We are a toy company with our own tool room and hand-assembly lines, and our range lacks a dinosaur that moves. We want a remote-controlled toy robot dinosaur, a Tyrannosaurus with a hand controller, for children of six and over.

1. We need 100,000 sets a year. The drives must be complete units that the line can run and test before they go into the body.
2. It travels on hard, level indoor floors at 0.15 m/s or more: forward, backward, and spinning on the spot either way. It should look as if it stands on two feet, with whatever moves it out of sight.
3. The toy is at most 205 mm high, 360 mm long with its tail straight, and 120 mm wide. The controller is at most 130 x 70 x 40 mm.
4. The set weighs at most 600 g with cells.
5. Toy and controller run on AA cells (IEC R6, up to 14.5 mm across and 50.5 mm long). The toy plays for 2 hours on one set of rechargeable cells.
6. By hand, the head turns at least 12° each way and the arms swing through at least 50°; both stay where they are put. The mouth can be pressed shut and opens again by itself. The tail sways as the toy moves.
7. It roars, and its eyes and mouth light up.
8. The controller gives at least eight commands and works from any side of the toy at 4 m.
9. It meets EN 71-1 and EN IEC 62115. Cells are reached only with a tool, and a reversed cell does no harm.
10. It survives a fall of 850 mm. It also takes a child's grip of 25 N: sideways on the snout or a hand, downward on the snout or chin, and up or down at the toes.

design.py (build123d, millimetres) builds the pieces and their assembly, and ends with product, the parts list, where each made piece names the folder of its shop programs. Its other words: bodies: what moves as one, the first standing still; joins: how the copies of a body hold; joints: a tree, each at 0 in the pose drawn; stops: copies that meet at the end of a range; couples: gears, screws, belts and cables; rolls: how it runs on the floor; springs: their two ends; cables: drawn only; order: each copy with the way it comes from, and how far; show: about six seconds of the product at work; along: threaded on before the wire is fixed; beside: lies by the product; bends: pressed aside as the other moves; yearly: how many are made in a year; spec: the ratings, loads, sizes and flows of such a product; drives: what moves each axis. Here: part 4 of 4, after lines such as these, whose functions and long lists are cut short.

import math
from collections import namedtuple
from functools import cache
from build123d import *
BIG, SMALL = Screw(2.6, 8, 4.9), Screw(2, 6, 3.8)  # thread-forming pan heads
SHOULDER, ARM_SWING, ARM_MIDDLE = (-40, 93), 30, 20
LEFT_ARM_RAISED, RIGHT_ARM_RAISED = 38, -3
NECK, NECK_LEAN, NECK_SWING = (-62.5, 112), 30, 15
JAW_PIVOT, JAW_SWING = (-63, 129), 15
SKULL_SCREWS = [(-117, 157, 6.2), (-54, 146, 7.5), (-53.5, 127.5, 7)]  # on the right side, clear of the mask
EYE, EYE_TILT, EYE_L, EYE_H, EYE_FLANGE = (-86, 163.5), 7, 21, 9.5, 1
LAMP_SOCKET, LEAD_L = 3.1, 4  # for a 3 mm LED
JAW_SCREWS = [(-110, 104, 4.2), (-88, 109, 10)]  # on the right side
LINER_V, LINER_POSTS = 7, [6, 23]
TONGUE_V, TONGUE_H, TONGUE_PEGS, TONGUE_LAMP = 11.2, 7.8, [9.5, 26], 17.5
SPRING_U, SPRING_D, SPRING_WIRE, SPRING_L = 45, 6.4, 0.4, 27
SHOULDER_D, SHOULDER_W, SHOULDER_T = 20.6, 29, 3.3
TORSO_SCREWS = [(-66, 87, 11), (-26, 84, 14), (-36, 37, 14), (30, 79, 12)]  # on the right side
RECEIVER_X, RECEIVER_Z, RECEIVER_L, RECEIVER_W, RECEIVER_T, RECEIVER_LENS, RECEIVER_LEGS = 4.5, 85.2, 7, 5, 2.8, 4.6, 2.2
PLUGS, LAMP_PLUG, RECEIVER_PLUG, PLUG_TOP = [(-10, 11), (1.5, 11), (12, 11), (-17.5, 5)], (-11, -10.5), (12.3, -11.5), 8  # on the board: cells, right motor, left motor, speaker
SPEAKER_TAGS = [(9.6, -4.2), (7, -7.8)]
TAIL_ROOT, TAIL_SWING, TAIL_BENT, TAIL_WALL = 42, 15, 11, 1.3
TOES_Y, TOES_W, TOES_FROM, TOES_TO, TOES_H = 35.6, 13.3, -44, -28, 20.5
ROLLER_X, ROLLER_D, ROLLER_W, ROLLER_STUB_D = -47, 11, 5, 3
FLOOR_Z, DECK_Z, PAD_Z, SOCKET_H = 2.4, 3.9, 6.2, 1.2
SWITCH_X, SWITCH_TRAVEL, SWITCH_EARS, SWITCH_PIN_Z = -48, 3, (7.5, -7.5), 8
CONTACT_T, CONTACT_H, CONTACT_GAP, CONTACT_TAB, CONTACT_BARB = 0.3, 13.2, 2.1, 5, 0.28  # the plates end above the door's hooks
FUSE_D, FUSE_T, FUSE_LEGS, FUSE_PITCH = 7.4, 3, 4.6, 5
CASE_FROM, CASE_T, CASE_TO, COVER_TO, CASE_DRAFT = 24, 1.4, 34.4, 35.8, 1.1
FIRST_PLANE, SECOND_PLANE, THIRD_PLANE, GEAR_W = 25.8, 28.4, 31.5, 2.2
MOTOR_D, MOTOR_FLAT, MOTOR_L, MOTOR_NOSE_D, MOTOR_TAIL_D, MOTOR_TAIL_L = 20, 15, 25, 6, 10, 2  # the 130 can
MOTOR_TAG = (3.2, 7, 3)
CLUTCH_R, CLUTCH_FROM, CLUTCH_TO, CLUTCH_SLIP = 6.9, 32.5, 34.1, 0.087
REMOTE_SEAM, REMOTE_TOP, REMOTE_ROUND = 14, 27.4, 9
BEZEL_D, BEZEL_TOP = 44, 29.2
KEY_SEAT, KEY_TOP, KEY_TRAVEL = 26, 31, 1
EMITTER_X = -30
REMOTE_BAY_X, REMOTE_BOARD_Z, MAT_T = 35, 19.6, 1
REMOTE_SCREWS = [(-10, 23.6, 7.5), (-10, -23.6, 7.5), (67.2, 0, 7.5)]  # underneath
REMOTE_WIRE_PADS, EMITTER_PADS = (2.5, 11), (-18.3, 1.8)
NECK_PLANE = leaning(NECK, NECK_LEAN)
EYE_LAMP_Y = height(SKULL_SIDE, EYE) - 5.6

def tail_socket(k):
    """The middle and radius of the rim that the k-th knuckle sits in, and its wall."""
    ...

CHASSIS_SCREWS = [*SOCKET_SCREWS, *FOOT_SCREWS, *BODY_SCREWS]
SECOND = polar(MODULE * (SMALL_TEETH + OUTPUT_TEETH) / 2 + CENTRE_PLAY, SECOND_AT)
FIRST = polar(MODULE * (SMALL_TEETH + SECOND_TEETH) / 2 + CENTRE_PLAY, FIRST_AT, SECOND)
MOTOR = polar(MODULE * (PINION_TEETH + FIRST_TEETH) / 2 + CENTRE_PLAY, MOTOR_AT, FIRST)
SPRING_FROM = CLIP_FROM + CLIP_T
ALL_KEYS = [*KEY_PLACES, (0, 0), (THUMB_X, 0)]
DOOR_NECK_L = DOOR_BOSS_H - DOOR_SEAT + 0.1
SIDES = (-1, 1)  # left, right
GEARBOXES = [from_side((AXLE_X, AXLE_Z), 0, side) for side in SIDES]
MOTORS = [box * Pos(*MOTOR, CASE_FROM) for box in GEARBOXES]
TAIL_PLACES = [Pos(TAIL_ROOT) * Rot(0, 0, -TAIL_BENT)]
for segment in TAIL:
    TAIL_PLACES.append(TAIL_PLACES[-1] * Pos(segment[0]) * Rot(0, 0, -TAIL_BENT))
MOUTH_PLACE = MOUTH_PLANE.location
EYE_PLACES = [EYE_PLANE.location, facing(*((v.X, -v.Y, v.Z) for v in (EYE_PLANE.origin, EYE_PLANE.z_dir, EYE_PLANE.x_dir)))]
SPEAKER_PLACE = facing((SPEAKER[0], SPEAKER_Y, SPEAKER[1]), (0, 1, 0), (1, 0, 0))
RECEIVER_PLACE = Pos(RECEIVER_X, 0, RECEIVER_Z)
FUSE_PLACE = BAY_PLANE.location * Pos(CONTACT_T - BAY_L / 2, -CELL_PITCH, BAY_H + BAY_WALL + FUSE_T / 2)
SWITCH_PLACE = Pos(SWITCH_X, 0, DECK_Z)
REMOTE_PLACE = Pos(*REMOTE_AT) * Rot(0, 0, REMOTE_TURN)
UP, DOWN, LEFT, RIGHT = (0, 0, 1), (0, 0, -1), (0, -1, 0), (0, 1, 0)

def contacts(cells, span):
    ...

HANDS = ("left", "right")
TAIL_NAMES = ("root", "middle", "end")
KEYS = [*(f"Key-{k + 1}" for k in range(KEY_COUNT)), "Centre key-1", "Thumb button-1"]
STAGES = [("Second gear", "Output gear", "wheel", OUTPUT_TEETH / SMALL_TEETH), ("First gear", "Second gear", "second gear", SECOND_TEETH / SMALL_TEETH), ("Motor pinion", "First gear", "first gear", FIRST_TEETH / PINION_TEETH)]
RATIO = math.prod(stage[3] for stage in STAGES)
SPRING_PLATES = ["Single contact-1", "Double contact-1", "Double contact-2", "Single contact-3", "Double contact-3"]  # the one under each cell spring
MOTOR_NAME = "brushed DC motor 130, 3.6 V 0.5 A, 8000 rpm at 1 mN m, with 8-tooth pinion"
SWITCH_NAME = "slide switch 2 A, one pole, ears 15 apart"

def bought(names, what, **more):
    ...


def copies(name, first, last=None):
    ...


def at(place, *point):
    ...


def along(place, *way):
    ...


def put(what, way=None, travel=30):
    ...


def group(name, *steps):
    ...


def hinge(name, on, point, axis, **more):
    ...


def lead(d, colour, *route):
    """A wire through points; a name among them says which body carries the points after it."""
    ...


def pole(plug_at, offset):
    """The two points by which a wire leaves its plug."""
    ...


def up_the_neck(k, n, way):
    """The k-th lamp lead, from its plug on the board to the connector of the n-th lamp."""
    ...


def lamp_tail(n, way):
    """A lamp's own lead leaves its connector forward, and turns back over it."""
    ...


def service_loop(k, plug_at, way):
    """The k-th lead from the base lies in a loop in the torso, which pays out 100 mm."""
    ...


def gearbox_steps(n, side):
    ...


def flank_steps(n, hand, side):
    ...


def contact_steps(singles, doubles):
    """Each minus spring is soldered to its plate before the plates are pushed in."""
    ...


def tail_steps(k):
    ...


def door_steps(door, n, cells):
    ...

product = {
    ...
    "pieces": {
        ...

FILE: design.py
        **bought("Door screw", "captive thread-forming pan-head screw 2 x 6 with a plain neck", material="steel", finish="zinc steel", grams=0.2,
                 threads=[{"male": True, "d": SMALL.d, "pitch": -0.6, "from": [0, 0, -DOOR_NECK_L], "to": [0, 0, -SMALL.length]}]),
        **bought("Axle clip", "E-clip JIS B 2805, size 2.5", material="spring steel", finish="blackened steel", grams=0.05, flexible=True),
        **bought("Cell spring", "conical battery spring for AA cells, nickel-plated wire 0.6, 7 free", material="spring steel", finish="nickel", grams=0.2, flexible=True),
        **bought("Cell fuse", "resettable fuse, radial, 1.6 A hold 6 V", finish="#d8a72c plastic", grams=0.3),
        **bought("Key pill", "conductive carbon pill 3.5 x 0.5 for key mats, under 100 ohm", material="silicone", finish="black rubber", grams=0.01),
        **bought("Gear pin", "ISO2338 2x12"),
        **bought("Neck ring", "ORING 18x2"),  # NBR, 70 Shore A; ring and neck faces get a film of silicone grease before the skull is closed
        **bought("Shoulder ring", "ORING 5x1.5"),
        **bought("Shoulder washer", "wide washer DIN 9021 M2.5", material="steel", finish="zinc steel", grams=0.3),
        **bought("Screw keeper", "nylon retaining washer for a 2 mm screw", material="PA6", finish="white plastic", grams=0.01, flexible=True),
        **bought("Speaker pad", "self-adhesive foam pad 13 x 1.5", material="foam", finish="black rubber", grams=0.02),
        **bought("Cell", "AA cell NiMH 1.2 V 2 Ah", finish="#3d8b4f plastic", grams=26),
        **bought("Remote cell", "CELL AA", grams=23),
        **bought("Lamp", "LED 3", finish="clear green"),
        **bought("Infrared emitter", "infrared LED 5 mm 940 nm, 0.05 W", finish="clear", grams=0.3),
        **bought("Motor", MOTOR_NAME, material="steel", finish="zinc steel", grams=16.5),
        **bought("Motor pinion", MOTOR_NAME, material="steel", finish="white plastic", grams=0.8),  # an acetal pinion on the steel shaft
        **bought("Motor capacitor", "ceramic suppression capacitor 100 nF 50 V", finish="#c98a3c plastic", grams=0.2),
        **bought("Speaker", "loudspeaker 27 mm 8 ohm 0.5 W", finish="black plastic", grams=5),
        **bought("Power switch", SWITCH_NAME, material="steel", finish="zinc steel", grams=0.8),
        **bought("Switch slider", SWITCH_NAME, finish="black plastic", grams=0.2),
        **bought("Plug", "JST PH connector 2 poles 2 A, header with keyed plug", finish="white plastic", grams=0.2),
        **bought("Lamp plug", "JST PH connector 6 poles 2 A, header with keyed plug", finish="white plastic", grams=0.5),
        **bought("Receiver plug", "JST PH connector 3 poles 2 A, header with keyed plug", finish="white plastic", grams=0.3),
        **bought("Lamp connector", "in-line connector 1.25 mm, 2 poles 1 A, socket with keyed plug", finish="white plastic", grams=0.1),
        **bought("Infrared receiver", "infrared receiver TSOP38238, 38 kHz 940 nm", finish="black plastic", grams=0.3),
    },
    "bodies": {
        "frame": ["Chassis-1"],
        # Each output gear turns with its wheel until the clutch slips
        **{f"{hand} wheel": [f"{name}-{n}" for name in ("Axle", "Axle clip", "Clutch spring", "Output gear", "Clutch", "Wheel", "Tyre")] for n, hand in enumerate(HANDS, 1)},
        **{f"{hand} {name.lower()}": [f"{name}-{n}"] for n, hand in enumerate(HANDS, 1) for name in ("Second gear", "First gear", "Motor pinion", "Roller")},
        **{f"{hand} arm": [f"Arm {hand}-1", *(f"Shoulder {name}-{n}" for name in ("ring", "washer", "screw"))] for n, hand in enumerate(HANDS, 1)},
        "neck": ["Skull left-1", "Skull right-1", *copies("Skull screw", 1, 3), "Crest-1", "Mask left-1", "Mask right-1", *copies("Eye lens", 1, 2), *copies("Lamp", 1, 2), *copies("Lamp connector", 1, 3), "Upper teeth-1", "Jaw spring-1"],
        "jaw": ["Jaw left-1", "Jaw right-1", *copies("Jaw screw", 1, 2), "Lower teeth-1", "Mouth liner-1", "Tongue-1", "Lamp-3"],
        **{f"tail {name}": [*(f"Tail {name} {hand}-1" for hand in HANDS), f"Tail screw-{n}"] for n, name in enumerate(TAIL_NAMES, 1)},
        "tail tip": ["Tail tip-1"],
        "power switch": ["Switch slider-1"],
        **{f"key {k}": [copy] for k, copy in enumerate(KEYS, 1)},
    },
    "joins": [
        *([f"Gear pin-{k}", f"Gearbox case-{(k + 1) // 2}", "press"] for k in range(1, 5)),  # lightly: each is captive between two blind bores
        *([f"{a}-{n}", f"{b}-{n}", how] for n in (1, 2) for a, b, how in (("Clutch", "Axle", "press"), ("Wheel", "Axle", "press"), ("Tyre", "Wheel", "press"), ("Motor capacitor", "Motor", "solder"))),
        *([f"{name}-{n}", f"{shell} {hand}-1", "glue"] for n, hand in enumerate(HANDS, 1) for name, shell in (("Lamp", "Skull"), ("Hip cap", "Leg"))),
        *([f"Ankle plug-{n}", f"Leg {hand}-1", "press"] for n, hand in enumerate(HANDS, 1)),
        *([f"Mask {hand}-1", f"Skull {hand}-1", "glue"] for hand in HANDS),
        *(["Back panel-1", f"Torso {hand}-1", "glue"] for hand in HANDS),  # by adhesive tape in the gap, which peels off to bare the rear torso screw
        *([f"Eye lens-{n}", f"Mask {hand}-1", "glue"] for n, hand in enumerate(HANDS, 1)),
        *([name, "Upper teeth-1", "glue"] for name in copies("Lamp connector", 1, 3)),
        ["Infrared receiver-1", "Torso left-1", "glue"],
        *([name, "Chassis-1", "press"] for name in (*copies("Single contact", 1, 2), *copies("Double contact", 1, 2))),  # by their barbs
        *([name, "Remote bottom-1", "press"] for name in (*copies("Single contact", 3, 4), "Double contact-3")),
        *([f"Cell spring-{k}", plate, "solder"] for k, plate in enumerate(SPRING_PLATES, 1)),
        ["Cell fuse-1", "Single contact-2", "solder"],
        *([name, "Key mat-1", "overmould"] for name in copies("Key pill", 1, len(KEYS))),
        *([name, "Mouth liner-1", "glue"] for name in ("Lower teeth-1", "Tongue-1", "Lamp-3")),
        *([name, "Main board-1", "solder"] for name in (*copies("Plug", 1, 4), "Lamp plug-1", "Receiver plug-1")),
        ["Speaker pad-1", "Speaker clamp-1", "glue"],  # by its own adhesive
        *([name, "Remote top-1", "glue"] for name in ("Remote trim-1", "Key bezel-1")),
    ],
    "joints": [
        *(hinge(f"{hand} {name}", "frame", at(box, *p, CASE_TO), RIGHT) for hand, box in zip(HANDS, GEARBOXES) for name, p in (("wheel", (0, 0)), ("second gear", SECOND), ("first gear", FIRST), ("motor pinion", MOTOR))),
        *(hinge(f"{hand} roller", "frame", (ROLLER_X, side * TOES_Y, ROLLER_D / 2), RIGHT) for hand, side in zip(HANDS, SIDES)),
        *(hinge(f"{hand} arm", "frame", (SHOULDER[0], side * SHOULDER_W, SHOULDER[1]), RIGHT, range=[ARM_MIDDLE - ARM_SWING - up, ARM_MIDDLE + ARM_SWING - up], holds_by=[f"Shoulder ring-{n}", f"Torso {hand}-1"])
          for n, hand, side, up in zip((1, 2), HANDS, SIDES, (LEFT_ARM_RAISED, RIGHT_ARM_RAISED))),
        hinge("neck", "frame", at(NECK_PLANE.location, 0, 0, 1), along(NECK_PLANE.location, 0, 0, 1), range=[-NECK_SWING, NECK_SWING], holds_by=["Neck ring-1", "Skull left-1"]),
        hinge("jaw", "neck", (JAW_PIVOT[0], 0, JAW_PIVOT[1]), RIGHT, range=[0, JAW_SWING]),
        *(hinge(f"tail {name}", on, at(place, 0, 0, tail_socket(k)[0]), UP, range=[TAIL_BENT - TAIL_SWING, TAIL_BENT + TAIL_SWING])
          for k, (name, on, place) in enumerate(zip((*TAIL_NAMES, "tip"), ("frame", *(f"tail {name}" for name in TAIL_NAMES)), TAIL_PLACES))),
        {"name": "power switch", "type": "slide", "on": "frame", "moves": "power switch", "at": [SWITCH_X, 0, DECK_Z + 1], "axis": RIGHT, "range": [0, SWITCH_TRAVEL]},
        *({"name": f"key {k}", "type": "slide", "on": "frame", "moves": f"key {k}", "at": at(REMOTE_PLACE, *p, BEZEL_TOP - 1), "axis": DOWN, "range": [0, KEY_TRAVEL]} for k, p in enumerate(ALL_KEYS, 1)),
    ],
    "stops": [
        *({"joint": f"{hand} arm", "at": ARM_MIDDLE + way * ARM_SWING - up, "between": [f"Arm {hand}-1", f"Torso {hand}-1"]} for hand, up in zip(HANDS, (LEFT_ARM_RAISED, RIGHT_ARM_RAISED)) for way in SIDES),
        *({"joint": "neck", "at": -side * NECK_SWING, "between": [f"Skull {hand}-1", f"Torso {hand}-1"]} for hand, side in zip(HANDS, SIDES)),
        *({"joint": "jaw", "at": angle, "between": ["Jaw left-1", "Skull left-1"]} for angle in (0, JAW_SWING)),
        *({"joint": "power switch", "at": travel, "between": ["Switch slider-1", "Power switch-1"]} for travel in (0, SWITCH_TRAVEL)),
    ],
    "couples": [{"follows": f"{hand} {small.lower()}", "drive": f"{hand} {drive}", "ratio": -ratio, "between": [f"{small}-{n}", f"{big}-{n}"]} for n, hand in enumerate(HANDS, 1)
                for small, big, drive, ratio in STAGES],
    # 1 mN m at 8000 rpm, through the gears at 70%; the clutch sets the peak
    "drives": [{"joint": f"{hand} wheel", "by": [f"Motor-{n}", f"Motor pinion-{n}"], "rated": round(0.001 * RATIO * 0.7, 3), "peak": CLUTCH_SLIP, "speed": round(8000 * 6 / RATIO), "brake": False} for n, hand in enumerate(HANDS, 1)],
    "rolls": {"along": [-1, 0, 0], "wheels": [[f"{hand} {joint}", f"{name}-{n}"] for n, hand in enumerate(HANDS, 1) for joint, name in (("wheel", "Tyre"), ("roller", "Roller"))]},
    "springs": [{"copy": "Jaw spring-1", "from": ["neck", at(MOUTH_PLACE, SPRING_U, 0, LINER_V + SPRING_L)], "to": ["jaw", at(MOUTH_PLACE, SPRING_U, 0, LINER_V)]},
                *({"copy": f"Clutch spring-{n}", "from": [f"{hand} wheel", at(box, 0, 0, SPRING_FROM)], "to": [f"{hand} wheel", at(box, 0, 0, THIRD_PLANE)]} for n, hand, box in zip((1, 2), HANDS, GEARBOXES))],
    "bends": [["Key mat-1", copy] for copy in KEYS],
    "beside": ["Remote bottom-1"],
    # Toy: one rail of 3.6 V, 1.2 A at the rated torque and 1.8 A with both clutches slipping, from three AA cells by way of a resettable fuse on the plus contact, the power switch and plug J1. The switch cuts everything; there is no stop button.
    #   Right and left motor: 0.5 A each (0.8 A at the peak) from its own bridge of four MOSFETs, plugs J2 and J3, 26 AWG.
    #   Speaker: up to 0.5 W from a bridged amplifier behind the voice chip, which holds 170 s of sound, plug J4.
    #   Three lamps: 10 mA each from a MOSFET, plug J5, 30 AWG, and each by its own connector in the head.
    #   Infrared receiver: in the back panel's fin, plug J6. There are no encoders or brakes.
    # Controller: 3 V, 0.1 A from two AA cells to its board, through a resettable fuse; the emitter hangs on a transistor, and each key's carbon pill bridges a pair of combs.
    "cables": [
        lead(1, "red", at(FUSE_PLACE, 1, FUSE_PITCH, 0), (-26.5, -9, 21.8), (-29.5, -7, 16), (-34, -5.5, 11), (-41, -5, 11.5), at(SWITCH_PLACE, 0.4, -3, SWITCH_PIN_Z - 0.6)),
        lead(1, "red", at(SWITCH_PLACE, 0.4, 0, SWITCH_PIN_Z - 0.6), (-43, 4, 11.5), (-35, 5.5, 11), (-30, 6, 15), (-26, 6, 22), (-17, 6, 23), (0, 6, 22.8), (8.5, 6, 26), (10, 6.5, 33), (10.5, 7, 46), (17, 7, 52), *service_loop(0, PLUGS[0], -1)),
        lead(1, "black", at(contacts(3, 1)[0], 0, CONTACT_H + 4, CONTACT_T), (25, 13, 24), (14, 10, 25), (11, 9.2, 33), (11.5, 9.2, 46), (18, 9.2, 52), *service_loop(1, PLUGS[0], 1)),
        *(lead(1, colour, at(MOTORS[0], way * MOTOR_TAG[0], MOTOR_TAG[1], -MOTOR_L - 2.4), (22 + 2.5 * way, 7.5, 44.5), (22 + way, 7 + 2.2 * k, 50), *service_loop(k, PLUGS[2], way)) for k, way, colour in ((2, 1, "yellow"), (3, -1, "blue"))),
        *(lead(1, colour, at(MOTORS[1], -way * MOTOR_TAG[0], MOTOR_TAG[1], -MOTOR_L - 2.4), (-2 + 3.5 * way, -6, 46), (-1 + 2 * way, -1, 49), (6 + way, 9 + k, 49.5), (17, 7 + 2.2 * k, 53), *service_loop(k, PLUGS[1], way)) for k, way, colour in ((4, 1, "yellow"), (5, -1, "blue"))),
        *(lead(0.8, "white", at(SPEAKER_PLACE, *tag, -3.4), (-32, 5.5, 66 + way), (-25, 4, 62 + way), *pole(PLUGS[3], way)[::-1]) for tag, way in zip(SPEAKER_TAGS, (-1, 1))),
        # The receiver's legs are, from the toy's right to its left, output (white, to J6.1), ground (black, J6.2) and supply (red, J6.3)
        *(lead(0.6, colour, at(RECEIVER_PLACE, 0.2 - RECEIVER_LEGS, -2.2 * k, -2.5), (2.7, 0.3 - 2.2 * k, 80.5), (4.5 + k, 3.6 - 1.5 * k, 78), (8.5 + 2 * k, 3.6 - k / 2, 77.5 + k), *pole(RECEIVER_PLUG, 2 * k)[::-1]) for k, colour in ((-1, "white"), (0, "black"), (1, "red"))),
        *(lead(0.6, colour, *up_the_neck(k, n, way)) for k, (n, way, colour) in enumerate((n, way, colour) for n in (0, 2, 1) for way, colour in ((-1, "green"), (1, "black")))),
        # The eyes' leads have a loop, so that the right half of the skull can lie beside the left while its lamp is plugged in
        *(lead(0.6, colour, *lamp_tail(n, way), (-84, side * 5 + 0.6 * way, 156.5), (-68, side * 5 + 0.6 * way, 154.5), (-64.5, side * 4.5 + 0.6 * way, 157.5), (-68, side * 3.5 + 0.6 * way, 160), (-80, side * 2.5 + 0.6 * way, 159.5),
               (EYE[0] + 1.2 * way, side * (EYE_LAMP_Y - LEAD_L + 0.5), EYE[1] - 0.25)) for n, side in enumerate(SIDES) for way, colour in ((-1, "green"), (1, "black"))),
        *(lead(0.6, colour, *lamp_tail(2, way), (-77, 0.6 * way, 155.5), (-67.5, 0.6 * way, 146), (-67.5, 0.6 * way, 128), (-70, 0.6 * way, 121), "jaw", at(MOUTH_PLACE, 43, 1.5 * way, 3.4), at(MOUTH_PLACE, 24, 3.3 * way, 3.4),
               at(MOUTH_PLACE, TONGUE_LAMP + 0.25, 1.2 * way, 3.5)) for way, colour in ((-1, "green"), (1, "black"))),
        *(lead(0.8, colour, at(place, 0, CONTACT_H + 4, CONTACT_T), at(REMOTE_PLACE, 59, 10.5 * way, 20), at(REMOTE_PLACE, 50, 11 * way, 18.8), at(REMOTE_PLACE, 8, 11 * way, 18.7),
               at(REMOTE_PLACE, REMOTE_WIRE_PADS[0] + 3, REMOTE_WIRE_PADS[1] * way, 18.4), at(REMOTE_PLACE, REMOTE_WIRE_PADS[0], REMOTE_WIRE_PADS[1] * way, REMOTE_BOARD_Z)) for place, way, colour in zip(contacts(2, 1), (1, -1), ("black", "red"))),
        *(lead(0.6, colour, at(REMOTE_PLACE, EMITTER_X + LEAD_L, 1.2 * way, REMOTE_SEAM), at(REMOTE_PLACE, -21, 1.5 * way, REMOTE_SEAM + 0.7), at(REMOTE_PLACE, EMITTER_PADS[0], EMITTER_PADS[1] * way, REMOTE_BOARD_Z)) for way, colour in ((1, "red"), (-1, "black"))),
    ],
    # The leads of cells and motors are long enough to be plugged in, through the torso's underside, while the base lies beside the body
    "order": [
        *gearbox_steps(1, -1), *gearbox_steps(2, 1), group("drives", put("@gearbox 1"), put("@gearbox 2", RIGHT, 60)),
        group("base", put("Chassis-1"), *contact_steps(copies("Single contact", 1, 2), copies("Double contact", 1, 2)), put("Cell fuse-1", UP, 15), put(["Power switch-1", "Switch slider-1"], UP),
              put("Nose cover-1", UP), put(copies("Chassis screw", 1, 2), DOWN, 15), put(copies("Roller", 1, 2), UP),
              put("Toes-2", UP, 35), put(copies("Chassis screw", 3, 4), DOWN, 15), put("Toes-1", UP, 35), put(copies("Chassis screw", 5, 6), DOWN, 15), put("@drives", UP, 55), put(copies("Chassis screw", 7, 10), DOWN, 15)),
        group("tail", put("Tail tip-1"), *(step for k in (2, 1, 0) for step in tail_steps(k))),
        group("board", put("Main board-1"), put([*copies("Plug", 1, 4), "Lamp plug-1", "Receiver plug-1"], RIGHT, 10)),
        group("clamp", put("Speaker clamp-1"), put("Speaker pad-1", RIGHT, 10)),
        group("right flank", *flank_steps(2, "right", 1), put("Speaker-1", LEFT), put("@clamp", LEFT), put(copies("Clamp screw", 1, 2), LEFT)),
        *flank_steps(1, "left", -1), put("@board", RIGHT), put(copies("Board screw", 1, 2), RIGHT), put("Infrared receiver-1", RIGHT),
        put("@tail", RIGHT, 100), put("@right flank", RIGHT, 60), put(copies("Torso screw", 1, len(TORSO_SCREWS)), RIGHT, 40), put("Back panel-1", UP, 15), put("Neck ring-1", along(NECK_PLANE.location, 0, 0, 1), 10),
        put("@base", DOWN, 60), put(copies("Chassis screw", 11, len(CHASSIS_SCREWS)), DOWN, 15), put(copies("Ankle screw", 1, 1), LEFT, 15), put(copies("Ankle screw", 2, 2), RIGHT, 15),
        *(put([f"Ankle plug-{n}", f"Hip cap-{n}"], (0, side, 0), 10) for n, side in zip((1, 2), SIDES)),
        # The head is laid up in its left half, where the spring's seat and the lamps' connectors are in view; the right half then shuts it round the neck
        group("palate", put("Upper teeth-1"), put(copies("Lamp connector", 1, 3), UP, 10)),
        group("mouth", put("Lower teeth-1"), *(put(name, along(MOUTH_PLACE, 0, 0, 1)) for name in ("Mouth liner-1", "Lamp-3", "Tongue-1", "Jaw spring-1"))),
        group("head left", put("Skull left-1"), put("Lamp-1", RIGHT, 20), put("Crest-1", RIGHT, 20), put("Jaw left-1", LEFT), put(["@palate", "@mouth"], RIGHT, 40)),
        group("skull right", put("Skull right-1"), put("Lamp-2", LEFT, 20)),
        {"put": ["@head left"], "path": [[0, -14, 0], [0, 0, 40]]}, put("@skull right", RIGHT, 50), put(copies("Skull screw", 1, len(SKULL_SCREWS)), RIGHT),
        {"put": ["Jaw right-1"], "path": [[0, 15, 0], [-90, 0, 0]]}, put(copies("Jaw screw", 1, len(JAW_SCREWS)), RIGHT),
        *(step for n, hand, side, place in zip((1, 2), HANDS, SIDES, EYE_PLACES)
          for step in (group(f"mask {hand}", put(f"Mask {hand}-1"), put(f"Eye lens-{n}", along(place, 0, 0, -1), 15)), put(f"@mask {hand}", (0, side, 0), 25))),
        put(copies("Cell", 1, 3), DOWN), *door_steps("Battery door-1", 1, 3),
        group("mat", put("Key mat-1"), put(copies("Key pill", 1, len(KEYS)), DOWN, 10)),
        group("remote face", put("Remote top-1"), put("Remote trim-1", UP, 15), put("Key bezel-1", DOWN), put(KEYS, DOWN)),
        group("remote", put("Remote bottom-1"), *contact_steps(copies("Single contact", 3, 4), ["Double contact-3"]), put("Infrared emitter-1", UP), put("Remote board-1", UP), put(copies("Remote board screw", 1, 2), UP),
              put("@mat", UP), put("@remote face", UP), put(copies("Remote screw", 1, len(REMOTE_SCREWS)), DOWN), put(copies("Remote cell", 1, 2), DOWN), *door_steps("Remote door-1", 2, 2)),
        put("@remote", UP, 50),
    ],
    "show": [
        {"move": {"key 4": KEY_TRAVEL}, "light": True, "seconds": 0.4},
        {"move": {"key 4": 0, "roll": 130, "neck": NECK_SWING, "jaw": JAW_SWING, "left arm": -40, "right arm": 45, **{f"tail {name}": TAIL_BENT + TAIL_SWING for name in (*TAIL_NAMES, "tip")}}, "seconds": 1.6},
        {"move": {"roll": 260, "neck": -NECK_SWING, "jaw": 0, "left arm": 10, "right arm": -5, **{f"tail {name}": TAIL_BENT - TAIL_SWING for name in (*TAIL_NAMES, "tip")}}, "seconds": 1.6},
        {"move": {"key 5": KEY_TRAVEL, "jaw": JAW_SWING, "neck": 0, **{f"tail {name}": TAIL_BENT + 8 for name in (*TAIL_NAMES, "tip")}}, "seconds": 0.7},
        {"move": {"key 5": 0, "roll": 0, "jaw": 0, "left arm": 0, "right arm": 0, **{f"tail {name}": 0 for name in (*TAIL_NAMES, "tip")}}, "seconds": 2},
    ],
    # 435 g for the toy with its cells, 50 g for the controller and 45 g for its cells. The watts are the mean in play.
    "spec": {"grams": 530, "volts": 3.6, "watts": 2.5, "run_hours": 2, "use": "toy, indoor", "drop_mm": 850},
}
